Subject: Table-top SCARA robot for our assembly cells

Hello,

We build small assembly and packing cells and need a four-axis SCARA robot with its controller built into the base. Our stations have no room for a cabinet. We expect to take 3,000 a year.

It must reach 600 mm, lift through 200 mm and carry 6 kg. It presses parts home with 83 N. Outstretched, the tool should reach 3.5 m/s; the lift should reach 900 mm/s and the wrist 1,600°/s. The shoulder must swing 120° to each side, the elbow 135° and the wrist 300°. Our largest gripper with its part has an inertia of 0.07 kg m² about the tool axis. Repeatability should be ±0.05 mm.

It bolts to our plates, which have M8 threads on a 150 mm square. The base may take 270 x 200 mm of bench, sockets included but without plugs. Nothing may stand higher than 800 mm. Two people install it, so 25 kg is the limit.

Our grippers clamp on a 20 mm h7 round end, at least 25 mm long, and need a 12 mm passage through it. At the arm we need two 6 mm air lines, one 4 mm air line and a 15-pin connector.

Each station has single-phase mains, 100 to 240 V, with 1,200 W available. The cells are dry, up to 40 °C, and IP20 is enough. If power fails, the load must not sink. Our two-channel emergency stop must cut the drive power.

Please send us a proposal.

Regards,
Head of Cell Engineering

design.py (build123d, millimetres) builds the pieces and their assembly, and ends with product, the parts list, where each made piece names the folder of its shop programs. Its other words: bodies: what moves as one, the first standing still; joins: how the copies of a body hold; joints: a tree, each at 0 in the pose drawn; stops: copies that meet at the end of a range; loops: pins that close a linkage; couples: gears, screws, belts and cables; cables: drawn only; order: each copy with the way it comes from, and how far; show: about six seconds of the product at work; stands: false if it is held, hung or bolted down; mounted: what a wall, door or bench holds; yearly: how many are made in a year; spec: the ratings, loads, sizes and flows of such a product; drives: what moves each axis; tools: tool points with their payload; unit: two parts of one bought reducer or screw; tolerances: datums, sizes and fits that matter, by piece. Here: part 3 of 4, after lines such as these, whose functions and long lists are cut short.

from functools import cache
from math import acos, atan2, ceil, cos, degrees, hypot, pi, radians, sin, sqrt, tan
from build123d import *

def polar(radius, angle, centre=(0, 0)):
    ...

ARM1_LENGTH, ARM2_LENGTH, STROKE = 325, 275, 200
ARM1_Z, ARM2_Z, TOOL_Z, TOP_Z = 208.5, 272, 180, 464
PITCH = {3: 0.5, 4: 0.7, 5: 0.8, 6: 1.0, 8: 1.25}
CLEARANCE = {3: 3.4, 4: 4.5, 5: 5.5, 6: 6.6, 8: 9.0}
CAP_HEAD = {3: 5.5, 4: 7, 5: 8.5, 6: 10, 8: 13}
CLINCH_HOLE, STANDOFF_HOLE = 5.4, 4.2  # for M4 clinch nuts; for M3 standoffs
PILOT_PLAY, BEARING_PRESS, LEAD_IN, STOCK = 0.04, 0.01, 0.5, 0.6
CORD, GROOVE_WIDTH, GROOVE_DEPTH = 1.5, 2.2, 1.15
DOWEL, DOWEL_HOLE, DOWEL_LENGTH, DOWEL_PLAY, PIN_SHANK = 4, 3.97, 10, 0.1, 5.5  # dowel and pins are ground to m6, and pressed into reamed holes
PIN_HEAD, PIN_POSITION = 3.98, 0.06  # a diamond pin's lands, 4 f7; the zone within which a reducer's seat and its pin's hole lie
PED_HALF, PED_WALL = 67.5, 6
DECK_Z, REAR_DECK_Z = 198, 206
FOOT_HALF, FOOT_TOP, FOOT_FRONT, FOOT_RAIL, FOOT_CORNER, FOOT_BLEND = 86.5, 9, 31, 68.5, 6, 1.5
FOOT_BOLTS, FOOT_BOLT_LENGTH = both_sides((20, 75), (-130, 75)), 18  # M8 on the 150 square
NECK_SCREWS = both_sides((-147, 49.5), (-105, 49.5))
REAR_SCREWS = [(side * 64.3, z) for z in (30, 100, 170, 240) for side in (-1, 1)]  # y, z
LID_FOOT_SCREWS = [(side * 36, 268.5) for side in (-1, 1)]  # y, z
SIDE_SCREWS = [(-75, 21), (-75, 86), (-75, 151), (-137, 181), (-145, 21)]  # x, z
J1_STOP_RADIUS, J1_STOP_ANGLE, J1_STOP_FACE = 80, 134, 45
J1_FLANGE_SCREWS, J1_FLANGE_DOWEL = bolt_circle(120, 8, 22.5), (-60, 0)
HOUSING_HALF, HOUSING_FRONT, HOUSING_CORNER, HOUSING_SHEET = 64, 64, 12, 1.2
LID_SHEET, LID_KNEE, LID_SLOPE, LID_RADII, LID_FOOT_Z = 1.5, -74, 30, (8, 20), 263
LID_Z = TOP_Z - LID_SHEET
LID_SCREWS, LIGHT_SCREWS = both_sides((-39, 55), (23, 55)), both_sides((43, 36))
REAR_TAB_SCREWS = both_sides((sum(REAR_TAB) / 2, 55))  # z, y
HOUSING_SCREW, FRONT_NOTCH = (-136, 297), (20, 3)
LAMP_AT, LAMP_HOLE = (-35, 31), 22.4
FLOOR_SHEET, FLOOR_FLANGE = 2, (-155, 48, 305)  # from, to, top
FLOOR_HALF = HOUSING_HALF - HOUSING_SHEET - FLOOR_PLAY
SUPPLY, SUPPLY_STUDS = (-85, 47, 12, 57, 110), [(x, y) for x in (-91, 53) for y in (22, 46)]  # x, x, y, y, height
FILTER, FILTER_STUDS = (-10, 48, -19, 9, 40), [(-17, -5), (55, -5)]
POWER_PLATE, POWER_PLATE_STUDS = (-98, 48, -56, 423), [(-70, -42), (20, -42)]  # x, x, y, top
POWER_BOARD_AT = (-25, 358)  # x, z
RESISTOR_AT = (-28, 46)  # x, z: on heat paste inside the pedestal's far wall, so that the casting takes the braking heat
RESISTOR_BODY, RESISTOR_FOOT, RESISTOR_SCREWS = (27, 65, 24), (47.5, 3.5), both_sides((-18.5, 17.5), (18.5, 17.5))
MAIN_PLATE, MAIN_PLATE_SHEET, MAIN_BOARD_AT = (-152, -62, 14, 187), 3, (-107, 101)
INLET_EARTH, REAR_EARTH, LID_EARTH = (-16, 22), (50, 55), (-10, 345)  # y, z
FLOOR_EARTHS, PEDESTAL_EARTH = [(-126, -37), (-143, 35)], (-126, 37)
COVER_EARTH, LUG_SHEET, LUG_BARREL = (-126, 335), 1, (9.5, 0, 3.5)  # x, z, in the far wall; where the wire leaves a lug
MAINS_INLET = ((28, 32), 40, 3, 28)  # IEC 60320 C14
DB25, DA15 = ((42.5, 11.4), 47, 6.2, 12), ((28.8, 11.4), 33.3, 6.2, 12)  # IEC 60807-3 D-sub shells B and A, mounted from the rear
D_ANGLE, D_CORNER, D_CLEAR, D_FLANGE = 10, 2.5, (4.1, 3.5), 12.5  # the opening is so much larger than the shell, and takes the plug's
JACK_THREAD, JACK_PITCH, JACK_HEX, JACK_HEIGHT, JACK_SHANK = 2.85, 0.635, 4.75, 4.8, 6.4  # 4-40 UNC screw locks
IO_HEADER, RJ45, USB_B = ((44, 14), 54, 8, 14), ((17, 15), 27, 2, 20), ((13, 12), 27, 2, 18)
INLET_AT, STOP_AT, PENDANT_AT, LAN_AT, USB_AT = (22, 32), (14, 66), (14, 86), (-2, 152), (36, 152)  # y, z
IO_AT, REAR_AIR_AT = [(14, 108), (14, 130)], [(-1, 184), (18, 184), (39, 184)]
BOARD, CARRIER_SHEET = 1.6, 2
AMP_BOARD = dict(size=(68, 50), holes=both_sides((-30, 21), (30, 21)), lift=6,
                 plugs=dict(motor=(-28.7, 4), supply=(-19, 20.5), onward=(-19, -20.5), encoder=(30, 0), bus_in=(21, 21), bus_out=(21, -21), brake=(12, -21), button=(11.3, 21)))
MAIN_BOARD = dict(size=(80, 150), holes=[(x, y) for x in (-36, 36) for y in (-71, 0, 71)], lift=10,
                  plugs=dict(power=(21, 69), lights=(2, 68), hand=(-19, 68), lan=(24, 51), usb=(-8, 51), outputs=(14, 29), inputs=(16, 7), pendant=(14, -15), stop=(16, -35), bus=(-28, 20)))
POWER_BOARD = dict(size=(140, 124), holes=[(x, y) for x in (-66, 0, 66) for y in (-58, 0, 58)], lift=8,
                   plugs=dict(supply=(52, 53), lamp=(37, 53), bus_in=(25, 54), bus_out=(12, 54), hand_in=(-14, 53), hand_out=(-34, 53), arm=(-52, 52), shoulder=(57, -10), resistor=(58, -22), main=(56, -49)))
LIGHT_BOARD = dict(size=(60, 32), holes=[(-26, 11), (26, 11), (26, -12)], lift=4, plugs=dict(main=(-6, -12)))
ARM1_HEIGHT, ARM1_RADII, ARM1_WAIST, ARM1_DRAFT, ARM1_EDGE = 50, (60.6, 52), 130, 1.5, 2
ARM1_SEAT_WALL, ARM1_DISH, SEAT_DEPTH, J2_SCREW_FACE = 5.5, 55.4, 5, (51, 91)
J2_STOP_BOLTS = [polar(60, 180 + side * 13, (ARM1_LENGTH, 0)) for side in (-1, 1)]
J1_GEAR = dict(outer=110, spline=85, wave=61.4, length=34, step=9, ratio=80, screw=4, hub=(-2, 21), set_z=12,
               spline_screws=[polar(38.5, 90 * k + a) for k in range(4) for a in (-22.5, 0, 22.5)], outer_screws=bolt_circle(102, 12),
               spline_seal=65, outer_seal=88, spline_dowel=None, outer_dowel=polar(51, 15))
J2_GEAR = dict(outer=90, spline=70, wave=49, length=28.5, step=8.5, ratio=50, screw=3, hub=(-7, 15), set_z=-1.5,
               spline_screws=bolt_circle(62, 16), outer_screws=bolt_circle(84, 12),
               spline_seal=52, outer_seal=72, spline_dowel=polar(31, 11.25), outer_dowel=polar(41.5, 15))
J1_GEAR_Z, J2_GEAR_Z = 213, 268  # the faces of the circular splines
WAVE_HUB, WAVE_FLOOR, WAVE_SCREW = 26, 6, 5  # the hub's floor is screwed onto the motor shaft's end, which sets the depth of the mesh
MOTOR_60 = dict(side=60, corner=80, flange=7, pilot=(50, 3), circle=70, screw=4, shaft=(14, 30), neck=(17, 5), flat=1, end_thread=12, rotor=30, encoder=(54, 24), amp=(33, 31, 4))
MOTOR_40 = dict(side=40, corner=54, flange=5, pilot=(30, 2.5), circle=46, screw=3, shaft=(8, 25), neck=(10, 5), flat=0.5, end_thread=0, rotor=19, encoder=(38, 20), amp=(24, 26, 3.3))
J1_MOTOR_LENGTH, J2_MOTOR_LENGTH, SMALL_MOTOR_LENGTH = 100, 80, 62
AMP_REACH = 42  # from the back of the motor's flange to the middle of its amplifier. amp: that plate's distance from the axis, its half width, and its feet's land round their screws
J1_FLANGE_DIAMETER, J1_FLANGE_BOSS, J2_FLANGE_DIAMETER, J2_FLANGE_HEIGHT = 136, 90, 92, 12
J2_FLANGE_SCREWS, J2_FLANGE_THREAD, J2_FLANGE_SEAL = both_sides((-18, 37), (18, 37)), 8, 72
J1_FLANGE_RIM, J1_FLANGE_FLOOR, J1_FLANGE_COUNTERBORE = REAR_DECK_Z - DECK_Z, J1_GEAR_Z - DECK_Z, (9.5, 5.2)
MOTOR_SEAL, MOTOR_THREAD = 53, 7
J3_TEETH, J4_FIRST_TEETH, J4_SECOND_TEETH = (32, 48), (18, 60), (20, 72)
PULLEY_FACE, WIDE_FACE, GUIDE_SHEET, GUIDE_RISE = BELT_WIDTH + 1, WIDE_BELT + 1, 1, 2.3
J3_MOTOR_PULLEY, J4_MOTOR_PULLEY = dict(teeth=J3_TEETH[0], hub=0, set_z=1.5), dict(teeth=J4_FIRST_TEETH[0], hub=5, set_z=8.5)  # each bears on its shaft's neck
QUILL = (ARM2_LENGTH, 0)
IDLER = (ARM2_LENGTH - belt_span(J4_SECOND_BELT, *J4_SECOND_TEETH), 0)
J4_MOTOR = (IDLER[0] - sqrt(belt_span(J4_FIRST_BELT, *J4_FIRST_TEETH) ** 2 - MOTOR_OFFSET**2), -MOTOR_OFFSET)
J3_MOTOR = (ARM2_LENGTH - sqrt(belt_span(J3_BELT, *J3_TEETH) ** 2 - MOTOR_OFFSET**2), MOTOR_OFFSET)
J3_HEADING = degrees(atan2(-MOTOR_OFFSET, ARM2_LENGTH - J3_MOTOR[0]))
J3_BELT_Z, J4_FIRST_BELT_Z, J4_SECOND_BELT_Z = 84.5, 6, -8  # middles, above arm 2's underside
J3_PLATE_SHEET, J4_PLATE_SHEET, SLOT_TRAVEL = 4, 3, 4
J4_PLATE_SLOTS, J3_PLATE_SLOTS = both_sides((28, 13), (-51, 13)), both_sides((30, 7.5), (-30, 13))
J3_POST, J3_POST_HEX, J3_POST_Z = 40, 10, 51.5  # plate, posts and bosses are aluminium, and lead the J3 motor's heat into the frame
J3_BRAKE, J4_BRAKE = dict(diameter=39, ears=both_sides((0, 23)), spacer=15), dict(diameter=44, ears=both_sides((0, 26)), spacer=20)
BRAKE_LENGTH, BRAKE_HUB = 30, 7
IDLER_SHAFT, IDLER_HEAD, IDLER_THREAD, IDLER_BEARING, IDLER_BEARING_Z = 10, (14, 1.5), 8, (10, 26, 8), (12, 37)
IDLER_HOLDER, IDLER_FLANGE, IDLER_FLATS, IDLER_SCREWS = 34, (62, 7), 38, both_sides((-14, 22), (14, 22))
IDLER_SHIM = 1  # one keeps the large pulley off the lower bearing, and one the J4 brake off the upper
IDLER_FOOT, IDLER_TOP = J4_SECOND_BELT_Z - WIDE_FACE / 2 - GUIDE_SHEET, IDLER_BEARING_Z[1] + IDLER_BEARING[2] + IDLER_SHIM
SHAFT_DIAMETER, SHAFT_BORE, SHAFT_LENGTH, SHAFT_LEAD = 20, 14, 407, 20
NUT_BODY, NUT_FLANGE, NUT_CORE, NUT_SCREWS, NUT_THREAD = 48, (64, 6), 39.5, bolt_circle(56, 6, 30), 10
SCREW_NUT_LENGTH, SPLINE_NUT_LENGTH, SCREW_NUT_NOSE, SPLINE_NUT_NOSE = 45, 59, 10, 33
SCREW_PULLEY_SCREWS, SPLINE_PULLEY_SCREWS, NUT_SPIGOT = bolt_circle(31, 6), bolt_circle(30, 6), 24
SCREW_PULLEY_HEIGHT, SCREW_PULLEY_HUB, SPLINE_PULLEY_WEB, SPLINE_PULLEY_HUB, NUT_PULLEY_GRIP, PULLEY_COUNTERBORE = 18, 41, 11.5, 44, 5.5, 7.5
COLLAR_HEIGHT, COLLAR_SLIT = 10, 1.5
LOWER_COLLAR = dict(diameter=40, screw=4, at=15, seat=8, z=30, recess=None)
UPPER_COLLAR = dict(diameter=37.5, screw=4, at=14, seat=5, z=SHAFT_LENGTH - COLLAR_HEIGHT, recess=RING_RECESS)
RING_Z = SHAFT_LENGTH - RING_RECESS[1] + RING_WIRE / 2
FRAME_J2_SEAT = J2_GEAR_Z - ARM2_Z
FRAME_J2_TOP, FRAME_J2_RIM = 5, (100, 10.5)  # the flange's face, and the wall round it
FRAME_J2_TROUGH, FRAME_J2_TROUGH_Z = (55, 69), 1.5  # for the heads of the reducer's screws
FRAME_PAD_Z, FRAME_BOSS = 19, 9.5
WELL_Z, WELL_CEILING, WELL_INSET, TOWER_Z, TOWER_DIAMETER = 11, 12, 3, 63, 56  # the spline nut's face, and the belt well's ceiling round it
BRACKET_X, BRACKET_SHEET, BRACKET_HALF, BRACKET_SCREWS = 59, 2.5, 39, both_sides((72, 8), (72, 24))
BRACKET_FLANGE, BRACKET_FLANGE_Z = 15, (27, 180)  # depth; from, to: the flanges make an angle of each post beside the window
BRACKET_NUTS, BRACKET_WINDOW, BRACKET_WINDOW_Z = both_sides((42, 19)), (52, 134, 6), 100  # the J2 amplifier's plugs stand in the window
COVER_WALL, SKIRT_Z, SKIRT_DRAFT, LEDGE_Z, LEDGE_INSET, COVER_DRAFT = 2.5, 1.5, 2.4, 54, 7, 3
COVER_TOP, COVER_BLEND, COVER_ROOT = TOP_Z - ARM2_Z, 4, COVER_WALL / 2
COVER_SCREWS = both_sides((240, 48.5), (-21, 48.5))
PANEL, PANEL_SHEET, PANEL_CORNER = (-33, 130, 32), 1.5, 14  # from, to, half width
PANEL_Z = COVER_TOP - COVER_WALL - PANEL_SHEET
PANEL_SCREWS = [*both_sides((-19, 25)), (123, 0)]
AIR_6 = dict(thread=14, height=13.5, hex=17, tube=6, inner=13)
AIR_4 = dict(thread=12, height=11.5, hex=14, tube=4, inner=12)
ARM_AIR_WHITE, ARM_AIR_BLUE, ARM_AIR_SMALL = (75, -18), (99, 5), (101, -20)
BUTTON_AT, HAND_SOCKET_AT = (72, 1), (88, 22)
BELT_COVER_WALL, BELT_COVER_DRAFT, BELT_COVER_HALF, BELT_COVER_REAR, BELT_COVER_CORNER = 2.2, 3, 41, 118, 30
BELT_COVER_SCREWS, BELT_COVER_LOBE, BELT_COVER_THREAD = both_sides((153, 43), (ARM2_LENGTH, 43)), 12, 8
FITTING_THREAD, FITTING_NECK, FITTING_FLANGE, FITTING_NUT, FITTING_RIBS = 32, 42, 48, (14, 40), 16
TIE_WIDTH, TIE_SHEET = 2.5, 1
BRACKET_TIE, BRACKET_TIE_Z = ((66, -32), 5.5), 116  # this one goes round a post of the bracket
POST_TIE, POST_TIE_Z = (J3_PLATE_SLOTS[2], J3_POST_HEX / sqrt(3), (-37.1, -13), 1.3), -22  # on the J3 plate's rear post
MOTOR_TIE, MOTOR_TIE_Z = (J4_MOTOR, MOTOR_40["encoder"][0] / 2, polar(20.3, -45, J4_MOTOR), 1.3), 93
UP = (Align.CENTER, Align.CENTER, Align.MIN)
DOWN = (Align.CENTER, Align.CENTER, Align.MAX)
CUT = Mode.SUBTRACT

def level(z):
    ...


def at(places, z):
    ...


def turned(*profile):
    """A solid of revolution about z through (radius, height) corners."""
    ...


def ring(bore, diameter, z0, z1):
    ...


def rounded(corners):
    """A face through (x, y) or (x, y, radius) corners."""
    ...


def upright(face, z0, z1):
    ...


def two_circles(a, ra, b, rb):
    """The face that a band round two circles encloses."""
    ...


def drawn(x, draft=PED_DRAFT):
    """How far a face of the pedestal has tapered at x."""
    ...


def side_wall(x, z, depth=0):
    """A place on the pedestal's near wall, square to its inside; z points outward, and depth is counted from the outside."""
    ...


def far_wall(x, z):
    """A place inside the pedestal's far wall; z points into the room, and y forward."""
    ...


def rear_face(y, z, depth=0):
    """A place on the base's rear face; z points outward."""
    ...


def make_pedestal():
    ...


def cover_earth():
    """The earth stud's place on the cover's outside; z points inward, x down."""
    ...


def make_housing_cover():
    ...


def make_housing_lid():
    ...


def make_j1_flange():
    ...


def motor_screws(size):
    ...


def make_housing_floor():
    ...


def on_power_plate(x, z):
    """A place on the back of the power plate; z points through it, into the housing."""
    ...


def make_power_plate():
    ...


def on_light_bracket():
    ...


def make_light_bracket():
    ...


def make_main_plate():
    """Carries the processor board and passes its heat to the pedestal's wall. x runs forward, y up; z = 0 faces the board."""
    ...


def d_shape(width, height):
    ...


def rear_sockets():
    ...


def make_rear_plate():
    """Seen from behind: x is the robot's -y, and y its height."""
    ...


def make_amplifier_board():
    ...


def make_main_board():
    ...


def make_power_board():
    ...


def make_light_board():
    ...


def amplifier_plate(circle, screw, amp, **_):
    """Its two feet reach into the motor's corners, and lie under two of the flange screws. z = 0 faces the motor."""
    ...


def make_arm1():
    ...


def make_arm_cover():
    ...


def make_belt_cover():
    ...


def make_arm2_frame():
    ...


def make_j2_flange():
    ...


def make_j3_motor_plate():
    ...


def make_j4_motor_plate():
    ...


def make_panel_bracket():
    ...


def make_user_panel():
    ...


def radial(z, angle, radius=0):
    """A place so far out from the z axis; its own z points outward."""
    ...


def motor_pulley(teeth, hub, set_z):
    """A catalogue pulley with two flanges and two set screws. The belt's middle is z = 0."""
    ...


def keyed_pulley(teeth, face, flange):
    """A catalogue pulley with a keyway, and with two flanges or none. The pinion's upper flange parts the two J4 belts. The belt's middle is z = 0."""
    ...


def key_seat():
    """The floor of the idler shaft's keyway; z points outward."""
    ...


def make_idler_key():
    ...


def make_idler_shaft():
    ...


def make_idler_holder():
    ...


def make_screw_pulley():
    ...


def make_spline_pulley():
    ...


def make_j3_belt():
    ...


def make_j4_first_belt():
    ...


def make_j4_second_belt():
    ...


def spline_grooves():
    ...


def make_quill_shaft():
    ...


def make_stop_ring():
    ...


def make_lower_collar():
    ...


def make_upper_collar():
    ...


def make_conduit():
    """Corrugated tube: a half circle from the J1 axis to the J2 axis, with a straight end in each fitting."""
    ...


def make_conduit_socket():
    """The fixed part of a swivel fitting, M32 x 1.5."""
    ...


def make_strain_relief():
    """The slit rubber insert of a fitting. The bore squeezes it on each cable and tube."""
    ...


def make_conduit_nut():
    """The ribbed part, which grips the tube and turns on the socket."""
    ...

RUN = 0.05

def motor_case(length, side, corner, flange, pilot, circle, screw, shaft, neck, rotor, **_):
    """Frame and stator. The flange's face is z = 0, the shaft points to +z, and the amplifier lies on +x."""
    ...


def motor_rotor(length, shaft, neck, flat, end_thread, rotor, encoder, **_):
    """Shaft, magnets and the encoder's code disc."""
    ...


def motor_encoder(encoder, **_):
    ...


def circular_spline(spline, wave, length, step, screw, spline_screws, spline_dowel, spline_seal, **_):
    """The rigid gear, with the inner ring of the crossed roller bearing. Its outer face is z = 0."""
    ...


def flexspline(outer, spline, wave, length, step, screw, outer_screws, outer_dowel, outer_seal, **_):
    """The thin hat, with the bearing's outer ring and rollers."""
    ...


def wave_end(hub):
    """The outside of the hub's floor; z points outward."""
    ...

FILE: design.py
def wave_generator(wave, hub, set_z, **_):
    """hub: the heights of its mouth and of its closed end."""
    with BuildPart() as cam:
        add(ring(0, WAVE_HUB, *sorted(hub)))
        add(turned((12, 3), (wave / 2 - 7, 3), (wave / 2 - 7, 1.5), (wave / 2, 1.5), (wave / 2, 9), (wave / 2 - 7, 9), (wave / 2 - 7, 7.5), (12, 7.5)))
        with Locations(wave_end(hub)):
            CounterSinkHole(CLEARANCE[WAVE_SCREW] / 2, 1.12 * WAVE_SCREW, depth=WAVE_FLOOR, counter_sink_angle=90)
            add(ring(0, MOTOR_60["shaft"][0], -abs(hub[1] - hub[0]), -WAVE_FLOOR), mode=CUT)
        with Locations(radial(set_z, 0), radial(set_z, 90)):
            Cylinder(4 / 2, 14, align=UP, mode=CUT)
    return cam.part


def make_nut_housing():
    """The outer ring of a ball nut's support bearing. Its flange bears on z = 0."""
    (flange, thick), r, core = NUT_FLANGE, NUT_BODY / 2 - 0.01, NUT_CORE / 2 + RUN
    with BuildPart() as housing:
        add(turned((core, -20), (r - LEAD_IN, -20), (r, LEAD_IN - 20), (r, 0), (flange / 2, 0), (flange / 2, thick), (core, thick), (core, -2), (core + 2, -4), (core, -6),
                   (core, -11), (core + 2, -13), (core, -15)))
        with at(NUT_SCREWS, 0):
            Cylinder(CLEARANCE[4] / 2, thick, align=UP, mode=CUT)
    return housing.part


def ball_nut(length, nose, screws):
    r, top, bore = NUT_CORE / 2, NUT_FLANGE[1] + nose, SHAFT_DIAMETER / 2 + 0.02
    with BuildPart() as nut:
        add(turned((bore, top - length), (r, top - length), (r, -15), (r + 2, -13), (r, -11), (r, -6), (r + 2, -4), (r, -2), (r, top - 0.3), (r - 0.3, top),
                   (NUT_SPIGOT / 2, top), (NUT_SPIGOT / 2, top - 2.5), (bore, top - 2.5)))
        with at(screws, top):
            Cylinder(4 / 2, 10, align=DOWN, mode=CUT)
    return nut.part


def make_screw_nut():
    return ball_nut(SCREW_NUT_LENGTH, SCREW_NUT_NOSE, SCREW_PULLEY_SCREWS)


def make_spline_nut():
    """Its ball rows run in the shaft's straight grooves."""
    with BuildPart() as nut:
        add(ball_nut(SPLINE_NUT_LENGTH, SPLINE_NUT_NOSE, SPLINE_PULLEY_SCREWS))
        with at([(x, -y) for x, y in spline_grooves()], -12):
            Cylinder(1.2 - 0.02, 36, align=UP)
    return nut.part


def brake_body(diameter, ears, **_):
    """Spring-closed: magnet, armature and counter plate. Its ears bear on z = 0."""
    r, length = diameter / 2, BRAKE_LENGTH
    with BuildPart() as brake:
        add(turned((7.5, 0), (r, 0), (r, -length), (7.5, -length), (7.5, -5.5), (r - 3.5, -5.5), (r - 3.5, -3.5), (7.5, -3.5)))
        with BuildSketch():
            SlotCenterToCenter(2 * ears[1][1], 8, rotation=90)
            Circle(r - 1.5, mode=CUT)
            with Locations(*ears):
                Circle(CLEARANCE[3] / 2, mode=CUT)
        extrude(amount=-2)
    return brake.part


def brake_disc(diameter, **_):
    shaft, flat, hub, r = MOTOR_40["shaft"][0], MOTOR_40["flat"], 6.8, diameter / 2 - 4
    with BuildPart() as disc:
        add(turned((0, 0), (hub, 0), (hub, -3.5 - RUN), (r, -3.5 - RUN), (r, RUN - 5.5), (hub, RUN - 5.5), (hub, -BRAKE_HUB), (0, -BRAKE_HUB)))
        with BuildSketch():
            Circle(shaft / 2 + 0.01)
            with Locations((0, flat - shaft - 0.01)):
                Rectangle(shaft, shaft, mode=CUT)
        extrude(amount=-BRAKE_HUB, mode=CUT)
    return disc.part


def footed_box(x0, x1, y0, y1, high, studs):
    """A boxed unit on a foot plate with holes for its studs."""
    with BuildPart() as unit:
        with Locations(((x0 + x1) / 2, (y0 + y1) / 2)):
            Box(x1 - x0, y1 - y0, high, align=UP)
            fillet(unit.edges().filter_by(Axis.Z), 2)
            Box(studs[-1][0] - studs[0][0] + 10, y1 - y0 - 4, 1.5, align=UP)
        with Locations(*studs):
            Cylinder(CLEARANCE[4] / 2, 1.5, align=UP, mode=CUT)
    return unit.part


def make_power_supply():
    x0, x1, y0, y1, high = SUPPLY
    with BuildPart() as supply:
        add(footed_box(*SUPPLY, SUPPLY_STUDS))
        with Locations(*[(x, (y0 + y1) / 2, high) for x in (x0 + 10, x1 - 10)]):
            Box(12, 30, 10, align=UP)
        with Locations(((x0 + x1) / 2, (y0 + y1) / 2, high)), GridLocations(7, 1, 12, 1):
            Box(4, 34, 12, align=DOWN, mode=CUT)
    return supply.part


def make_mains_filter():
    x0, x1, y0, y1, high = FILTER
    with BuildPart() as unit:
        add(footed_box(*FILTER, FILTER_STUDS))
        with Locations(*[(x, (y0 + y1) / 2, high) for x in (x0 + 8, x1 - 8)]):
            Box(8, 22, 6, align=UP)
    return unit.part


def make_braking_resistor():
    """Its terminals stand out at both ends, and its thermal switch lies on top."""
    (width, length, high), (foot, thick) = RESISTOR_BODY, RESISTOR_FOOT
    with BuildPart() as resistor:
        Box(width, length, high, align=UP)
        Box(foot, length, thick, align=UP)
        with Locations(Location((0, 0, high / 2), (90, 0, 0))):
            Cylinder(2, length + 20)
        with Locations((0, 0, high)):
            Box(9, 20, 4, align=UP)
        with Locations(*RESISTOR_SCREWS):
            Cylinder(CLEARANCE[3] / 2, thick, align=UP, mode=CUT)
    return resistor.part


def d_sub(opening, span, height, depth):
    """Its flange, with two threaded inserts, lies behind the panel, on z = 0."""
    shell = d_shape(opening[0] - D_CLEAR[0], opening[1] - D_CLEAR[1])
    with BuildPart() as socket:
        with BuildSketch():
            RectangleRounded(span + 6, D_FLANGE, 1.5)
            with GridLocations(span, 0, 2, 1):
                Circle(JACK_THREAD / 2, mode=CUT)
        extrude(amount=-4)
        add(upright(shell, -depth, height))
    return socket.part


def make_jack_post():
    with BuildPart() as post:
        add(hexagon(JACK_HEX, 0, 0, JACK_HEIGHT))
        Cylinder(JACK_THREAD / 2, JACK_SHANK, align=DOWN)
        with Locations((0, 0, JACK_HEIGHT)):
            Cylinder(JACK_THREAD / 2, JACK_HEIGHT - 1, align=DOWN, mode=CUT)
    return post.part


def panel_socket(opening, span, height, depth):
    """Its flange lies behind the panel, on z = 0."""
    w, h = opening[0] - 0.6, opening[1] - 0.6
    with BuildPart() as socket:
        with BuildSketch():
            RectangleRounded(span + 6, h + 3, 1.5)
            with Locations((-span / 2, 0), (span / 2, 0)):
                Circle(3 / 2, mode=CUT)
        extrude(amount=-4)
        with BuildSketch(level(-depth)):
            RectangleRounded(w, h, 2)
        extrude(amount=depth + height + LID_SHEET)
        with BuildSketch(level(-2)):
            RectangleRounded(w - 2.4, h - 2.4, 1)
        extrude(amount=height + LID_SHEET + 2, mode=CUT)
    return socket.part


def hexagon(across_flats, bore, z0, z1):
    with BuildPart() as nut:
        with BuildSketch(level(z0)):
            RegularPolygon(across_flats / 2, 6, major_radius=False)
            if bore:
                Circle(bore / 2, mode=CUT)
        extrude(amount=z1 - z0)
    return nut.part


def air_fitting(thread, height, hex, tube, inner):
    """A push-in bulkhead union. Its hexagon lies behind the panel, on z = 0."""
    with BuildPart() as union:
        add(ring(tube, thread, -inner, height + PANEL_SHEET))
        add(hexagon(hex, tube, -5, 0))
        with Locations((0, 0, height + PANEL_SHEET)):
            add(release_ring(thread, tube), mode=CUT)
    return union.part


def release_ring(thread, tube, **_):
    r, cap = tube / 2, thread / 2 - 1.5
    return turned((r, -5), (r + 1.2, -5), (r + 1.7, -3.5), (r + 1.2, -3.5), (r + 1.2, 1), (cap, 1), (cap, 2.2), (cap - 0.7, 2.8), (r, 2.8))


def make_lamp():
    with BuildPart() as lamp:
        add(turned((0, -30), (9, -30), (9, -12), (11, -12), (11, 0), (13.5, 0), (13.5, 9), (12.5, 9), (12.5, 16), (0, 16)))
        with Locations((0, 0, 16)):
            Sphere(12.5, arc_size1=0, align=UP)
    return lamp.part


def make_button():
    with BuildPart() as button:
        add(turned((0, -14), (4.75, -14), (4.75, -PANEL_SHEET), (3.5, -PANEL_SHEET), (3.5, 3), (2, 3), (2, 8), (0, 8)))
        with at([(-2.5, 0), (2.5, 0)], -14):
            Box(1, 0.6, 5, align=DOWN)
    return button.part


def make_edge_guard():
    """A U-section strip round the bracket's window, whose sheet lies between z = 0 and its thickness."""
    width, height, corner = BRACKET_WINDOW
    with BuildPart() as guard:
        for grow, z0, z1, mode in ((3, -1, BRACKET_SHEET + 1, Mode.ADD), (4, 0, BRACKET_SHEET, CUT), (0, 0, BRACKET_SHEET, Mode.ADD), (-1, -1, BRACKET_SHEET + 1, CUT)):
            with BuildSketch(level(z0)):
                RectangleRounded(width + 2 * grow, height + 2 * grow, corner + grow)
            extrude(amount=z1 - z0, mode=mode)
    return guard.part


def make_earth_lug():
    with BuildPart() as lug:
        add(ring(4.3, 8, 0, LUG_SHEET))
        with Locations((7.5, 0)):
            Box(9, 4, LUG_SHEET, align=UP)
        with Locations(LUG_BARREL):
            Box(5, 4, LUG_BARREL[2], align=DOWN)
    return lug.part


def tie_round(bundle, leads, leads_radius, heading):
    """Drawn tight, with its head beyond the leads."""
    with BuildPart() as tie:
        with BuildSketch():
            add(Face(bundle.outer_wire().offset_2d(TIE_SHEET)))
            with Locations(polar(leads_radius + 2, heading, leads)):
                Rectangle(3.5, 4.5, rotation=heading)
            add(bundle, mode=CUT)
        extrude(amount=TIE_WIDTH / 2, both=True)
    return tie.part


def cable_tie(anchor, anchor_radius, leads, leads_radius):
    return tie_round(two_circles(anchor, anchor_radius, leads, leads_radius), leads, leads_radius, degrees(atan2(leads[1] - anchor[1], leads[0] - anchor[0])))


def bracket_tie(leads, leads_radius):
    tip, front, guard = BRACKET_X - BRACKET_FLANGE, leads[0] + leads_radius, 1 - BRACKET_WINDOW[0] / 2
    bundle = rounded([(tip, -BRACKET_HALF), (front, -BRACKET_HALF, leads_radius), (front, guard, leads_radius), (BRACKET_X - BRACKET_SHEET - 1, guard), (tip, BRACKET_SHEET - BRACKET_HALF)])
    return tie_round(bundle, leads, leads_radius, 0)


def make_motor_post():
    with BuildPart() as post:
        add(hexagon(J3_POST_HEX, 0, 0, J3_POST))
        Cylinder(4 / 2, 8, align=DOWN)
        with Locations((0, 0, J3_POST)):
            Cylinder(4 / 2, 10, align=DOWN, mode=CUT)
    return post.part


# ======== Standard parts


def keyed(body, across_flats, top, depth):
    return body - hexagon(across_flats, 0, top - depth, top)


def shank(size, length):
    c = min(0.12 * size, 0.6)
    return [(0, -length), (size / 2 - c, -length), (size / 2, c - length)]


@cache
def cap_screw(size, length):
    r = CAP_HEAD[size] / 2
    return keyed(turned(*shank(size, length), (size / 2, 0), (r, 0), (r, 0.9 * size), (0.9 * r, size), (0, size)), {3: 2.5, 4: 3, 5: 4, 6: 5, 8: 6}[size], size, 0.55 * size)


@cache
def button_screw(size, length):
    r, high = 0.95 * size, 0.55 * size
    return keyed(turned(*shank(size, length), (size / 2, 0), (r, 0), (r, 0.15 * high), (0.9 * r, 0.4 * high), (0.41 * r, high), (0, high)), size / 2 + 0.5, high, 0.6 * high)


@cache
def sunk_screw(size, length):
    r = 1.12 * size
    return keyed(turned(*shank(size, length), (size / 2, size / 2 - r), (r, 0), (0, 0)), size / 2 + 0.5, 0, 0.44 * size)


@cache
def set_screw(size, length):
    return keyed(turned(*shank(size, length), (size / 2, 0), (0, 0)), size / 2, 0, 0.4 * length)


@cache
def standoff(length):
    return ring(3, STANDOFF_HOLE, 0, length)


@cache
def stud(length):
    return turned((0, 0), (2, 0), (2, length - 0.5), (1.5, length), (0, length))


@cache
def o_ring(bore):
    return Solid.make_torus((bore + CORD) / 2, CORD / 2)


def make_clinch_nut():
    return turned((2, -0.9), (CLINCH_HOLE / 2, -0.9), (CLINCH_HOLE / 2, 0), (3.95, 0), (3.95, 2), (2, 2))


def make_diamond_pin():
    """Its shank is pressed in below z = 0. Its head touches the hole on two lands only, which lie on y."""
    r, head = DOWEL / 2, DOWEL_LENGTH - PIN_SHANK
    with BuildPart() as pin:
        with Locations((0, 0, -PIN_SHANK)):
            add(make_dowel())
        with BuildSketch():
            Circle(DOWEL)
            with BuildSketch(mode=CUT):
                Polygon((0.65 * r, 0), (0, 1.4 * r), (-0.65 * r, 0), (0, -1.4 * r), align=None)
                Circle(PIN_HEAD / 2, mode=Mode.INTERSECT)
        extrude(amount=head, mode=CUT)
    return pin.part


def make_dowel():
    r = DOWEL / 2
    return turned((0, 0), (r - 0.4, 0), (r, 0.4), (r, DOWEL_LENGTH - 0.4), (r - 0.4, DOWEL_LENGTH), (0, DOWEL_LENGTH))


# ======== Where things stand

FLIP = Rot(180, 0, 0)
FOOT_BOLT_SEATS = [(x, y, FOOT_TOP - drawn(x - CAP_HEAD[8] / 2)) for x, y in FOOT_BOLTS]
BENCH = Pos(0, 0, FOOT_BOLT_LENGTH - FOOT_BOLT_SEATS[0][2])  # the bench's face; the foot bolts reach into it, down to z = 0
ARM1 = BENCH * Pos(0, 0, ARM1_Z)
ARM2 = BENCH * Pos(ARM1_LENGTH, 0, ARM2_Z)
TOOL = BENCH * Pos(ARM1_LENGTH + ARM2_LENGTH, 0, TOOL_Z)
J1_FLANGE = BENCH * Pos(0, 0, DECK_Z)
J1_REDUCER, J2_REDUCER = BENCH * Pos(0, 0, J1_GEAR_Z), BENCH * Pos(ARM1_LENGTH, 0, J2_GEAR_Z) * FLIP
J1_WAVE = J1_REDUCER * Rot(0, 0, 180)
J2_FLANGE = ARM2 * Pos(0, 0, FRAME_J2_TOP)
J3_PLATE = ARM2 * Pos(*J3_MOTOR, J3_POST_Z + J3_POST) * Rot(0, 0, J3_HEADING)
J4_PLATE = ARM2 * Pos(*J4_MOTOR, FRAME_PAD_Z)
MOTORS = [J1_FLANGE * Rot(0, 0, 180), J2_FLANGE * Pos(0, 0, J2_FLANGE_HEIGHT) * FLIP,
          J3_PLATE * Pos(0, 0, J3_PLATE_SHEET) * Rot(0, 0, -90) * FLIP, J4_PLATE * Pos(0, 0, J4_PLATE_SHEET) * Rot(0, 0, 180) * FLIP]
MOTOR_SIZES = [(MOTOR_60, J1_MOTOR_LENGTH), (MOTOR_60, J2_MOTOR_LENGTH), (MOTOR_40, SMALL_MOTOR_LENGTH), (MOTOR_40, SMALL_MOTOR_LENGTH)]
AMPS = [motor * Location(Plane((size["amp"][0], 0, -size["flange"] - AMP_REACH), x_dir=(0, 0, -1), z_dir=(1, 0, 0))) for motor, (size, _) in zip(MOTORS, MOTOR_SIZES)]
J3_PULLEY = ARM2 * Pos(*J3_MOTOR, J3_BELT_Z) * Rot(0, 0, J3_HEADING - 90)
J4_PULLEY = ARM2 * Pos(*J4_MOTOR, J4_FIRST_BELT_Z) * Rot(0, 0, 180)
IDLER_AXIS = ARM2 * Pos(*IDLER)
BRAKES = [J3_PLATE * Pos(0, 0, -J3_BRAKE["spacer"]), IDLER_AXIS * Pos(0, 0, IDLER_TOP) * FLIP]
SCREW_NUT, SPLINE_NUT = ARM2 * Pos(*QUILL, TOWER_Z), ARM2 * Pos(*QUILL, WELL_Z) * FLIP
SCREW_PULLEY, SPLINE_PULLEY = SCREW_NUT * Pos(0, 0, NUT_FLANGE[1] + SCREW_NUT_NOSE), SPLINE_NUT * Pos(0, 0, NUT_FLANGE[1] + SPLINE_NUT_NOSE) * FLIP
USER_PANEL = ARM2 * Pos(0, 0, PANEL_Z)
FITTINGS = [BENCH * Pos(0, 0, TOP_Z), USER_PANEL * Pos(0, 0, PANEL_SHEET)]
FLOOR_Z = ARM2_Z + FLOOR_SHEET
MAIN_PLATE_PLACE = BENCH * side_wall(0, 0, PED_WALL + MAIN_PLATE_SHEET)
MAIN = MAIN_PLATE_PLACE * Pos(*MAIN_BOARD_AT, MAIN_PLATE_SHEET) * Rot(0, 180, 0)
POWER, LIGHT, RESISTOR = BENCH * on_power_plate(*POWER_BOARD_AT), BENCH * on_light_bracket(), BENCH * far_wall(*RESISTOR_AT)
# Earth studs, each with its sheet's thickness and its count of lugs: the inlet's own, floor, cover, lid, rear plate, floor
EARTH_STUDS = [(BENCH * rear_face(*INLET_EARTH, -LID_SHEET) * FLIP, LID_SHEET, 1), (BENCH * Pos(*FLOOR_EARTHS[0], ARM2_Z) * Rot(0, 0, 180), FLOOR_SHEET, 3),
               (BENCH * cover_earth(), HOUSING_SHEET, 1), (BENCH * rear_face(*LID_EARTH, -LID_SHEET) * FLIP, LID_SHEET, 1),
               (BENCH * rear_face(*REAR_EARTH, -LID_SHEET) * FLIP, LID_SHEET, 2), (BENCH * Pos(*FLOOR_EARTHS[1], ARM2_Z), FLOOR_SHEET, 2)]
EARTH_LUGS = [*[p * Pos(0, 0, sheet + k * LUG_SHEET) * Rot(0, 0, -90 * k) for p, sheet, count in EARTH_STUDS for k in range(count)], BENCH * Pos(*PEDESTAL_EARTH, ARM2_Z)]
AIR_6_PLACES = [*[BENCH * rear_face(*place) for place in REAR_AIR_AT[1:]], USER_PANEL * Pos(*ARM_AIR_WHITE), USER_PANEL * Pos(*ARM_AIR_BLUE)]
AIR_4_PLACES = [BENCH * rear_face(*REAR_AIR_AT[0]), USER_PANEL * Pos(*ARM_AIR_SMALL)]


def spots(frame, places, z=0, turn=Location()):
    return [frame * Pos(x, y, z) * turn for x, y in places]


def set_screws(frame, z, shaft, flat, length):
    """One on the shaft's flat, one a quarter turn on."""
    return [frame * radial(z, 0, shaft / 2 - flat + length), frame * radial(z, 90, shaft / 2 + length)]


def flange_screws(k, amp):
    """A motor's two screws on the side away from its amplifier, or the two that also hold the amplifier's plate."""
    size = MOTOR_SIZES[k][0]
    return spots(MOTORS[k], [(x, y) for x, y in motor_screws(size) if (x > 0) == amp], -size["flange"] - CARRIER_SHEET * amp, FLIP)


def collar_screw(at, seat, z, **_):
    return TOOL * Location((at, seat, z + COLLAR_HEIGHT / 2), (-90, 0, 0))


def board_screws(frame, holes, lift, **_):
    return spots(frame, holes, lift + BOARD)


def socket_screws(frame, kind, sheet):
    return spots(frame, [(side * kind[1] / 2, 0) for side in (-1, 1)], sheet)


def pin_place(frame, spot, z, turn=Location()):
    """A diamond pin's lands lie across the radius: the seat centres the reducer, and the pin only clocks it."""
    return frame * Pos(*spot, z) * Rot(0, 0, degrees(atan2(spot[1], spot[0]))) * turn


if __name__ == "__main__":
    amp_plate, small_amp_plate = amplifier_plate(**MOTOR_60), amplifier_plate(**MOTOR_40)
    amp_board, nut_housing, diamond_pin, clinch_nut = make_amplifier_board(), make_nut_housing(), make_diamond_pin(), make_clinch_nut()
    post, jack_post, conduit_socket, conduit_nut = make_motor_post(), make_jack_post(), make_conduit_socket(), make_conduit_nut()
    nut_m4, washer_m4, socket_15, header = hexagon(7, 4, 0, 3.2), ring(4.3, 9, 0, 0.8), d_sub(*DA15), panel_socket(*IO_HEADER)
    union_6, union_4, ring_6, ring_4 = air_fitting(**AIR_6), air_fitting(**AIR_4), release_ring(**AIR_6), release_ring(**AIR_4)
    strain_relief, earth_lug = make_strain_relief(), make_earth_lug()
    j1_top, j2_top = J1_GEAR["length"], J2_GEAR["length"]
    slots = [*spots(J3_PLATE, J3_PLATE_SLOTS, J3_PLATE_SHEET), *spots(J4_PLATE, J4_PLATE_SLOTS, J4_PLATE_SHEET), *spots(IDLER_AXIS, IDLER_SCREWS, FRAME_PAD_Z + IDLER_FLANGE[1])]
    rear_screws = [p for kind, place in rear_sockets() for p in socket_screws(BENCH * rear_face(*place), kind, LID_SHEET)]
    assembly = Compound(children=[
        BENCH * make_pedestal(),  # Pedestal-1
        *[BENCH * Pos(spot) * cap_screw(8, FOOT_BOLT_LENGTH) for spot in FOOT_BOLT_SEATS],  # Foot bolt
        J1_FLANGE * make_j1_flange(),  # J1 flange-1
        *[p * cap_screw(5, 10) for p in spots(BENCH, J1_FLANGE_SCREWS, REAR_DECK_Z - J1_FLANGE_COUNTERBORE[1])],  # J1 flange screw
        MOTORS[0] * motor_case(J1_MOTOR_LENGTH, **MOTOR_60),  # J1 motor-1
        MOTORS[0] * motor_rotor(J1_MOTOR_LENGTH, **MOTOR_60),  # J1 rotor-1
        MOTORS[0] * Pos(0, 0, -J1_MOTOR_LENGTH) * motor_encoder(**MOTOR_60),  # J1 encoder-1
        J1_REDUCER * circular_spline(**J1_GEAR),  # J1 circular spline-1
        J1_REDUCER * flexspline(**J1_GEAR),  # J1 flexspline-1
        J1_WAVE * wave_generator(**J1_GEAR),  # J1 wave generator-1
        *[p * cap_screw(4, 25) for p in spots(J1_FLANGE, J1_GEAR["spline_screws"], 0, FLIP)],  # J1 spline screw
        *[p * cap_screw(4, 16) for p in spots(J1_REDUCER, J1_GEAR["outer_screws"], j1_top + ARM1_SEAT_WALL)],  # J1 output screw
        J1_REDUCER * Pos(0, 0, GROOVE_DEPTH - CORD / 2) * o_ring(J1_GEAR["spline_seal"]),  # J1 spline seal-1
        J1_REDUCER * Pos(0, 0, j1_top + CORD / 2 - GROOVE_DEPTH) * o_ring(J1_GEAR["outer_seal"]),  # J1 output seal-1
        ARM1 * make_arm1(),  # Arm 1-1
        ARM1 * Pos(J1_STOP_RADIUS, 0) * FLIP * cap_screw(8, 16),  # J1 stop bolt-1
        *[p * cap_screw(8, 12) for p in spots(ARM1, J2_STOP_BOLTS, ARM1_HEIGHT)],  # J2 stop bolt
        J2_REDUCER * circular_spline(**J2_GEAR),  # J2 circular spline-1
        J2_REDUCER * flexspline(**J2_GEAR),  # J2 flexspline-1
        J2_REDUCER * wave_generator(**J2_GEAR),  # J2 wave generator-1
        *[p * cap_screw(3, 14) for p in spots(J2_REDUCER, J2_GEAR["spline_screws"], FRAME_J2_SEAT - FRAME_J2_TROUGH_Z, FLIP)],  # J2 spline screw
        *[p * cap_screw(3, 14) for p in spots(J2_REDUCER, J2_GEAR["outer_screws"], j2_top + ARM1_SEAT_WALL)],  # J2 output screw
        J2_REDUCER * Pos(0, 0, GROOVE_DEPTH - CORD / 2) * o_ring(J2_GEAR["spline_seal"]),  # J2 spline seal-1
        J2_REDUCER * Pos(0, 0, j2_top + CORD / 2 - GROOVE_DEPTH) * o_ring(J2_GEAR["outer_seal"]),  # J2 output seal-1
        BENCH * Pos(*J1_FLANGE_DOWEL, DECK_Z - 5) * make_dowel(),  # Dowel-1
        pin_place(J1_REDUCER, J1_GEAR["outer_dowel"], j1_top, FLIP) * diamond_pin,  # Diamond pin-1
        pin_place(J2_REDUCER, J2_GEAR["outer_dowel"], j2_top, FLIP) * diamond_pin,  # Diamond pin-2
        pin_place(J2_REDUCER, J2_GEAR["spline_dowel"], 0) * diamond_pin,  # Diamond pin-3
        ARM2 * make_arm2_frame(),  # Arm 2 frame-1
        J2_FLANGE * make_j2_flange(),  # J2 flange-1
        J2_FLANGE * Pos(0, 0, GROOVE_DEPTH - CORD / 2) * o_ring(J2_FLANGE_SEAL),  # J2 flange seal-1
        *[p * cap_screw(4, 20) for p in spots(J2_FLANGE, J2_FLANGE_SCREWS, J2_FLANGE_HEIGHT)],  # J2 flange screw
        MOTORS[1] * motor_case(J2_MOTOR_LENGTH, **MOTOR_60),  # J2 motor-1
        MOTORS[1] * motor_rotor(J2_MOTOR_LENGTH, **MOTOR_60),  # J2 rotor-1
        MOTORS[1] * Pos(0, 0, -J2_MOTOR_LENGTH) * motor_encoder(**MOTOR_60),  # J2 encoder-1
        *[m * Pos(0, 0, GROOVE_DEPTH - CORD / 2) * o_ring(MOTOR_SEAL) for m in MOTORS[:2]],  # Motor seal
        *[p * cap_screw(4, 12) for k in (0, 1) for p in flange_screws(k, amp=False)],  # Large motor screw
        *[p * set_screw(4, 6) for frame, gear in ((J1_WAVE, J1_GEAR), (J2_REDUCER, J2_GEAR)) for p in set_screws(frame, gear["set_z"], MOTOR_60["shaft"][0], MOTOR_60["flat"], 6)],  # Wave generator screw
        *[frame * wave_end(gear["hub"]) * sunk_screw(WAVE_SCREW, 16) for frame, gear in ((J1_WAVE, J1_GEAR), (J2_REDUCER, J2_GEAR))],  # Wave generator end screw

        MOTORS[2] * motor_case(SMALL_MOTOR_LENGTH, **MOTOR_40),  # J3 motor-1
        MOTORS[2] * motor_rotor(SMALL_MOTOR_LENGTH, **MOTOR_40),  # J3 rotor-1
        MOTORS[2] * Pos(0, 0, -SMALL_MOTOR_LENGTH) * motor_encoder(**MOTOR_40),  # J3 encoder-1
        MOTORS[3] * motor_case(SMALL_MOTOR_LENGTH, **MOTOR_40),  # J4 motor-1
        MOTORS[3] * motor_rotor(SMALL_MOTOR_LENGTH, **MOTOR_40),  # J4 rotor-1
        MOTORS[3] * Pos(0, 0, -SMALL_MOTOR_LENGTH) * motor_encoder(**MOTOR_40),  # J4 encoder-1
        *[p * cap_screw(3, 10) for p in flange_screws(2, amp=False)],  # J3 motor screw
        *[p * cap_screw(3, 8) for p in flange_screws(3, amp=False)],  # Small motor screw
        J3_PLATE * make_j3_motor_plate(),  # J3 motor plate-1
        J4_PLATE * make_j4_motor_plate(),  # J4 motor plate-1
        *[p * post for p in spots(J3_PLATE, J3_PLATE_SLOTS, -J3_POST)],  # Motor post
        *[p * washer_m4 for p in slots],  # Tensioning washer
        *[p * Pos(0, 0, 0.8) * cap_screw(4, 12) for p in slots[:8]],  # Tensioning screw
        *[p * Pos(0, 0, 0.8) * cap_screw(4, 14) for p in slots[8:]],  # Idler holder screw
        BRAKES[0] * brake_body(**J3_BRAKE),  # J3 brake-1
        BRAKES[0] * brake_disc(**J3_BRAKE),  # J3 brake disc-1
        *[p * ring(3.2, 6, 0, J3_BRAKE["spacer"]) for p in spots(BRAKES[0], J3_BRAKE["ears"])],  # Brake spacer
        *[p * cap_screw(3, 25) for p in spots(BRAKES[0], J3_BRAKE["ears"], -2, FLIP)],  # Brake screw
        BRAKES[1] * brake_body(**J4_BRAKE),  # J4 brake-1
        BRAKES[1] * Rot(0, 0, 90) * brake_disc(**J4_BRAKE),  # J4 brake disc-1
        *[p * ring(3.2, 6, 0, J4_BRAKE["spacer"]) for p in spots(BRAKES[1], J4_BRAKE["ears"])],  # J4 brake spacer
        *[p * cap_screw(3, 30) for p in spots(BRAKES[1], J4_BRAKE["ears"], -2, FLIP)],  # J4 brake screw
        J3_PULLEY * motor_pulley(**J3_MOTOR_PULLEY),  # J3 motor pulley-1
        J4_PULLEY * motor_pulley(**J4_MOTOR_PULLEY),  # J4 motor pulley-1
        *[p * set_screw(3, 6) for p in set_screws(J3_PULLEY, J3_MOTOR_PULLEY["set_z"], MOTOR_40["shaft"][0], MOTOR_40["flat"], 6)],  # J3 pulley screw
        *[p * set_screw(3, 6) for p in set_screws(J4_PULLEY, J4_MOTOR_PULLEY["set_z"], MOTOR_40["shaft"][0], MOTOR_40["flat"], 6)],  # J4 pulley screw
        IDLER_AXIS * make_idler_shaft(),  # Idler shaft-1
        IDLER_AXIS * key_seat() * make_idler_key(),  # Idler key-1
        IDLER_AXIS * Pos(0, 0, J4_SECOND_BELT_Z) * keyed_pulley(J4_SECOND_TEETH[0], WIDE_FACE, flange=True),  # Idler pinion-1
        IDLER_AXIS * Pos(0, 0, J4_FIRST_BELT_Z) * keyed_pulley(J4_FIRST_TEETH[1], PULLEY_FACE, flange=False),  # Idler pulley-1
        *[IDLER_AXIS * Pos(0, 0, z) * ring(IDLER_SHAFT + 0.1, 14, -IDLER_SHIM, 0) for z in (IDLER_BEARING_Z[0], IDLER_TOP)],  # Idler shim
        IDLER_AXIS * make_idler_holder(),  # Idler holder-1
        *[IDLER_AXIS * Pos(0, 0, z) * ring(IDLER_BEARING[0], 15.1, 0, IDLER_BEARING[2]) for z in IDLER_BEARING_Z],  # Idler inner ring

        *[IDLER_AXIS * Pos(0, 0, z) * ring(15.2, IDLER_BEARING[1], 0, IDLER_BEARING[2]) for z in IDLER_BEARING_Z],  # Idler outer ring
        IDLER_AXIS * ring(IDLER_SHAFT + 0.1, 14, IDLER_BEARING_Z[0] + IDLER_BEARING[2], IDLER_BEARING_Z[1]),  # Idler spacer-1
        IDLER_AXIS * Pos(0, 0, IDLER_TOP + BRAKE_HUB) * ring(4.3, 12, 0, 1),  # Idler washer-1
        IDLER_AXIS * Pos(0, 0, IDLER_TOP + BRAKE_HUB + 1) * cap_screw(4, 8),  # Idler end screw-1
        ARM2 * Pos(0, 0, J3_BELT_Z) * make_j3_belt(),  # J3 belt-1
        ARM2 * Pos(0, 0, J4_FIRST_BELT_Z) * make_j4_first_belt(),  # J4 first belt-1
        ARM2 * Pos(0, 0, J4_SECOND_BELT_Z) * make_j4_second_belt(),  # J4 second belt-1

        *[p * nut_housing for p in (SCREW_NUT, SPLINE_NUT)],  # Nut housing
        SCREW_NUT * make_screw_nut(),  # Screw nut-1
        SPLINE_NUT * make_spline_nut(),  # Spline nut-1
        *[p * cap_screw(4, 14) for nut in (SCREW_NUT, SPLINE_NUT) for p in spots(nut, NUT_SCREWS, NUT_FLANGE[1])],  # Nut housing screw
        SCREW_PULLEY * make_screw_pulley(),  # Screw pulley-1
        SPLINE_PULLEY * make_spline_pulley(),  # Spline pulley-1
        *[p * cap_screw(4, 12) for p in spots(SCREW_PULLEY, SCREW_PULLEY_SCREWS, NUT_PULLEY_GRIP)],  # Screw pulley screw
        *[p * cap_screw(4, 12) for p in spots(SPLINE_PULLEY, SPLINE_PULLEY_SCREWS, -NUT_PULLEY_GRIP, FLIP)],  # Spline pulley screw
        TOOL * make_quill_shaft(),  # Quill shaft-1
        TOOL * Pos(0, 0, LOWER_COLLAR["z"]) * make_lower_collar(),  # Lower collar-1
        TOOL * Pos(0, 0, UPPER_COLLAR["z"]) * make_upper_collar(),  # Upper collar-1
        collar_screw(**LOWER_COLLAR) * cap_screw(4, 16),  # Lower collar screw-1
        collar_screw(**UPPER_COLLAR) * cap_screw(4, 14),  # Upper collar screw-1
        TOOL * Pos(0, 0, RING_Z) * make_stop_ring(),  # Stop ring-1

        *[amp * amp_plate for amp in AMPS[:2]],  # Amplifier plate
        *[amp * small_amp_plate for amp in AMPS[2:]],  # Small amplifier plate
        *[amp * Pos(0, 0, AMP_BOARD["lift"]) * amp_board for amp in AMPS],  # Amplifier board
        *[p * standoff(AMP_BOARD["lift"]) for amp in AMPS for p in spots(amp, AMP_BOARD["holes"])],  # Amplifier standoff
        *[p * cap_screw(4, 14) for k in (0, 1) for p in flange_screws(k, amp=True)],  # Amplifier plate screw
        *[p * cap_screw(3, 12) for p in flange_screws(2, amp=True)],  # J3 amplifier screw
        *[p * cap_screw(3, 10) for p in flange_screws(3, amp=True)],  # J4 amplifier screw
        *[p * button_screw(3, 6) for amp in AMPS for p in board_screws(amp, **AMP_BOARD)],  # Amplifier board screw

        ARM2 * make_belt_cover(),  # Belt cover-1
        *[p * cap_screw(3, 8) for p in spots(ARM2, BELT_COVER_SCREWS, -BELT_COVER_WALL, FLIP)],  # Belt cover screw
        ARM2 * make_panel_bracket(),  # Panel bracket-1
        *[p * cap_screw(4, 10) for p in spots(ARM2, BRACKET_SCREWS, FRAME_PAD_Z + BRACKET_SHEET)],  # Panel bracket screw
        ARM2 * make_arm_cover(),  # Arm cover-1
        *[p * cap_screw(4, 10) for p in spots(ARM2, COVER_SCREWS, LEDGE_Z)],  # Arm cover screw
        ARM2 * Location(Plane.YZ.offset(BRACKET_X - BRACKET_SHEET)) * Pos(0, BRACKET_WINDOW_Z) * make_edge_guard(),  # Edge guard-1
        ARM2 * Pos(0, 0, BRACKET_TIE_Z) * bracket_tie(*BRACKET_TIE),  # Bracket tie-1
        J3_PLATE * Pos(0, 0, POST_TIE_Z) * cable_tie(*POST_TIE),  # Post tie-1
        ARM2 * Pos(0, 0, MOTOR_TIE_Z) * cable_tie(*MOTOR_TIE),  # Motor tie-1
        USER_PANEL * make_user_panel(),  # User panel-1
        *[p * button_screw(4, 6) for p in spots(USER_PANEL, BRACKET_NUTS, PANEL_SHEET)],  # User panel screw
        *[p * cap_screw(4, 8) for p in spots(ARM2, PANEL_SCREWS, COVER_TOP)],  # Cover top screw
        *[p * clinch_nut for p in spots(USER_PANEL, PANEL_SCREWS, 0, FLIP) + spots(USER_PANEL, BRACKET_NUTS, -BRACKET_SHEET, FLIP)],  # Panel clinch nut
        USER_PANEL * Pos(*BUTTON_AT, PANEL_SHEET) * make_button(),  # Brake button-1
        USER_PANEL * Pos(*BUTTON_AT, PANEL_SHEET) * hexagon(10, 7, 0, 1.8),  # Brake button nut-1
        USER_PANEL * Pos(*HAND_SOCKET_AT) * socket_15,  # Hand socket-1
        *[p * jack_post for p in rear_screws[:4] + socket_screws(USER_PANEL * Pos(*HAND_SOCKET_AT), DA15, PANEL_SHEET)],  # Jack post
        *[p * union_6 for p in AIR_6_PLACES],  # Air fitting 6
        *[p * union_4 for p in AIR_4_PLACES],  # Air fitting 4
        *[p * Pos(0, 0, t) * hexagon(AIR_6["hex"], AIR_6["thread"], 0, 3) for p, t in zip(AIR_6_PLACES, 2 * [LID_SHEET] + 2 * [PANEL_SHEET])],  # Air nut 6
        *[p * Pos(0, 0, t) * hexagon(AIR_4["hex"], AIR_4["thread"], 0, 3) for p, t in zip(AIR_4_PLACES, (LID_SHEET, PANEL_SHEET))],  # Air nut 4
        *[p * Pos(0, 0, AIR_6["height"] + PANEL_SHEET) * ring_6 for p in AIR_6_PLACES[0::2]],  # White release ring
        *[p * Pos(0, 0, AIR_6["height"] + PANEL_SHEET) * ring_6 for p in AIR_6_PLACES[1::2]],  # Blue release ring
        *[p * Pos(0, 0, AIR_4["height"] + PANEL_SHEET) * ring_4 for p in AIR_4_PLACES],  # Small release ring

        *[p * conduit_socket for p in FITTINGS],  # Conduit socket
        *[p * conduit_nut for p in FITTINGS],  # Conduit nut
        *[p * Rot(0, turn, 0) * strain_relief for p, turn in zip(FITTINGS, (0, 180))],  # Strain relief
        *[p * Pos(0, 0, -t) * hexagon(41, FITTING_THREAD, -6, 0) for p, t in zip(FITTINGS, (LID_SHEET, PANEL_SHEET))],  # Conduit locknut
        FITTINGS[0] * Pos(0, 0, FITTING_NUT[1]) * make_conduit(),  # Conduit-1

        MAIN_PLATE_PLACE * make_main_plate(),  # Main plate-1
        *[BENCH * side_wall(x, z) * sunk_screw(3, 10) for x, z in SIDE_SCREWS],  # Main plate screw
        *[p * standoff(MAIN_BOARD["lift"]) for p in spots(MAIN, MAIN_BOARD["holes"])],  # Main standoff
        MAIN * Pos(0, 0, MAIN_BOARD["lift"]) * make_main_board(),  # Main board-1
        *[p * button_screw(3, 6) for p in board_screws(MAIN, **MAIN_BOARD)],  # Main board screw
        BENCH * rear_face(0, 0) * make_rear_plate(),  # Rear plate-1
        *[BENCH * rear_face(y, z, -LID_SHEET) * button_screw(3, 8) for y, z in REAR_SCREWS + LID_FOOT_SCREWS],  # Rear screw
        BENCH * rear_face(*INLET_AT) * panel_socket(*MAINS_INLET),  # Mains inlet-1
        BENCH * rear_face(*STOP_AT) * d_sub(*DB25),  # Stop socket-1
        BENCH * rear_face(*PENDANT_AT) * socket_15,  # Pendant socket-1
        BENCH * rear_face(*LAN_AT) * panel_socket(*RJ45),  # Network socket-1
        BENCH * rear_face(*USB_AT) * panel_socket(*USB_B),  # USB socket-1
        *[BENCH * rear_face(*place) * header for place in IO_AT],  # Signal socket
        *[p * button_screw(3, 6) for p in rear_screws[4:]],  # Socket screw
        *[p * stud(12) for p, _, _ in EARTH_STUDS],  # Earth stud
        *[p * earth_lug for p in EARTH_LUGS],  # Earth lug
        *[p * Pos(0, 0, sheet + count * LUG_SHEET) * nut_m4 for p, sheet, count in EARTH_STUDS],  # Earth nut
        EARTH_LUGS[-1] * Pos(0, 0, LUG_SHEET) * cap_screw(4, 8),  # Earth screw-1

        BENCH * make_housing_floor(),  # Housing floor-1
        *[p * cap_screw(5, 8) for p in spots(BENCH, NECK_SCREWS, FLOOR_Z)],  # Housing floor screw
        *[p * stud(10) for p in spots(BENCH, POWER_PLATE_STUDS + FILTER_STUDS + SUPPLY_STUDS, ARM2_Z)],  # Floor stud
        *[p * nut_m4 for p in spots(BENCH, POWER_PLATE_STUDS, FLOOR_Z + CARRIER_SHEET) + spots(BENCH, FILTER_STUDS + SUPPLY_STUDS, FLOOR_Z + 1.5)],  # Floor nut
        BENCH * Pos(0, 0, FLOOR_Z) * make_power_supply(),  # Power supply-1
        BENCH * Pos(0, 0, FLOOR_Z) * make_mains_filter(),  # Mains filter-1
        BENCH * make_power_plate(),  # Power plate-1
        *[p * standoff(POWER_BOARD["lift"]) for p in spots(POWER, POWER_BOARD["holes"])],  # Power standoff
        POWER * Pos(0, 0, POWER_BOARD["lift"]) * make_power_board(),  # Power board-1
        *[p * button_screw(3, 6) for p in board_screws(POWER, **POWER_BOARD)],  # Power board screw
        RESISTOR * make_braking_resistor(),  # Braking resistor-1
        *[p * cap_screw(3, 8) for p in spots(RESISTOR, RESISTOR_SCREWS, RESISTOR_FOOT[1])],  # Resistor screw
        *[BENCH * Location((HOUSING_SCREW[0], side * (FLOOR_HALF - FLOOR_SHEET), HOUSING_SCREW[1]), (90 * side, 0, 0)) * clinch_nut for side in (-1, 1)],  # Floor clinch nut
        BENCH * make_housing_cover(),  # Housing cover-1
        *[BENCH * Location((HOUSING_SCREW[0], side * HOUSING_HALF, HOUSING_SCREW[1]), (-90 * side, 0, 0)) * button_screw(4, 6) for side in (-1, 1)],  # Housing cover screw
        *[p * clinch_nut for p in spots(BENCH, LID_SCREWS, LID_Z - HOUSING_SHEET, FLIP) + [BENCH * rear_face(y, z, HOUSING_SHEET) * FLIP for z, y in REAR_TAB_SCREWS] + spots(BENCH, LIGHT_SCREWS, LID_Z - LID_SHEET, FLIP)],  # Clinch nut
        BENCH * make_housing_lid(),  # Housing lid-1
        *[p * button_screw(4, 6) for p in spots(BENCH, LID_SCREWS, TOP_Z) + [BENCH * rear_face(y, z, -LID_SHEET) for z, y in REAR_TAB_SCREWS] + spots(BENCH, LIGHT_SCREWS, TOP_Z)],  # Lid screw
        BENCH * make_light_bracket(),  # Light bracket-1
        *[p * standoff(LIGHT_BOARD["lift"]) for p in spots(LIGHT, LIGHT_BOARD["holes"])],  # Light standoff
        LIGHT * Pos(0, 0, LIGHT_BOARD["lift"]) * make_light_board(),  # Light board-1
        *[p * button_screw(3, 5) for p in board_screws(LIGHT, **LIGHT_BOARD)],  # Light board screw
        BENCH * Pos(*LAMP_AT, TOP_Z) * make_lamp(),  # Lamp-1
        BENCH * Pos(*LAMP_AT, LID_Z) * ring(22, 28, -5, 0),  # Lamp nut-1
    ])


# ======== The list of pieces: the body that carries each copy, and what the piece is

WHITE, BLUE = "#e6e6e8", "#2a22a0"
CAST, BAR, SHEET, LIGHT_SHEET = "aluminium A380", "aluminium 6061-T6", "steel DC01", "aluminium 5052-H32"


def made(material, finish, **more):
    return {"material": material, "finish": finish, **more}


def bought(name, finish=None, grams=None, material=None, threads=None, **more):
    given = {"finish": finish, "grams": grams, "material": material, "threads": threads, **more}
    return {"bought": name, **{key: value for key, value in given.items() if value}}


def thread(size, start, end, male=False, pitch=None):
    return {"male": male, "d": size, "pitch": pitch or PITCH[size], "from": list(start), "to": list(end)}


def upright_threads(size, places, z0, z1):
    return [thread(size, (x, y, z0), (x, y, z1)) for x, y in places]


def motor_parts(axis, body, watts, size, grams, extra=""):
    name, tip = f"AC servo motor {axis}, 48 V {watts} W, {size['side']} mm flange, with batteryless absolute encoder{extra}", size["shaft"][1]
    return {f"{axis} motor": ([body], bought(name, "black paint", round(0.68 * grams), "steel")),
            f"{axis} rotor": ([f"{axis} rotor"], bought(name, "steel", round(0.25 * grams), "steel", size["end_thread"] and upright_threads(WAVE_SCREW, [(0, 0)], tip, tip - size["end_thread"]))),
            f"{axis} encoder": ([body], bought(name, "dark grey plastic", round(0.07 * grams), "PBT-GF30"))}


def reducer_parts(axis, spline_body, outer_body, size, gear, grams):
    name, screw, top, z = f"strain wave reducer size {size}, {gear['ratio']}:1, hat type with crossed roller bearing", gear["screw"], gear["length"], gear["set_z"]
    return {f"{axis} circular spline": ([spline_body], bought(name, "blackened steel", round(0.38 * grams), "steel", upright_threads(screw, gear["spline_screws"], 0, 3 * screw))),
            f"{axis} flexspline": ([outer_body], bought(name, "#4a4a4c paint", round(0.5 * grams), "steel", upright_threads(screw, gear["outer_screws"], top, top - 3 * screw))),
            f"{axis} wave generator": ([f"{axis} rotor"], bought(name, "steel", round(0.12 * grams), "steel", [thread(4, (13, 0, z), (7, 0, z)), thread(4, (0, 13, z), (0, 7, z))]))}


def socket(name, kind, finish, grams):
    size, pitch = (JACK_THREAD, JACK_PITCH) if kind in (DB25, DA15) else (3, None)
    return bought(name, finish, grams, "PBT-GF30 V0", [thread(size, (x, 0, 0), (x, 0, -4), pitch=pitch) for x in (-kind[1] / 2, kind[1] / 2)])
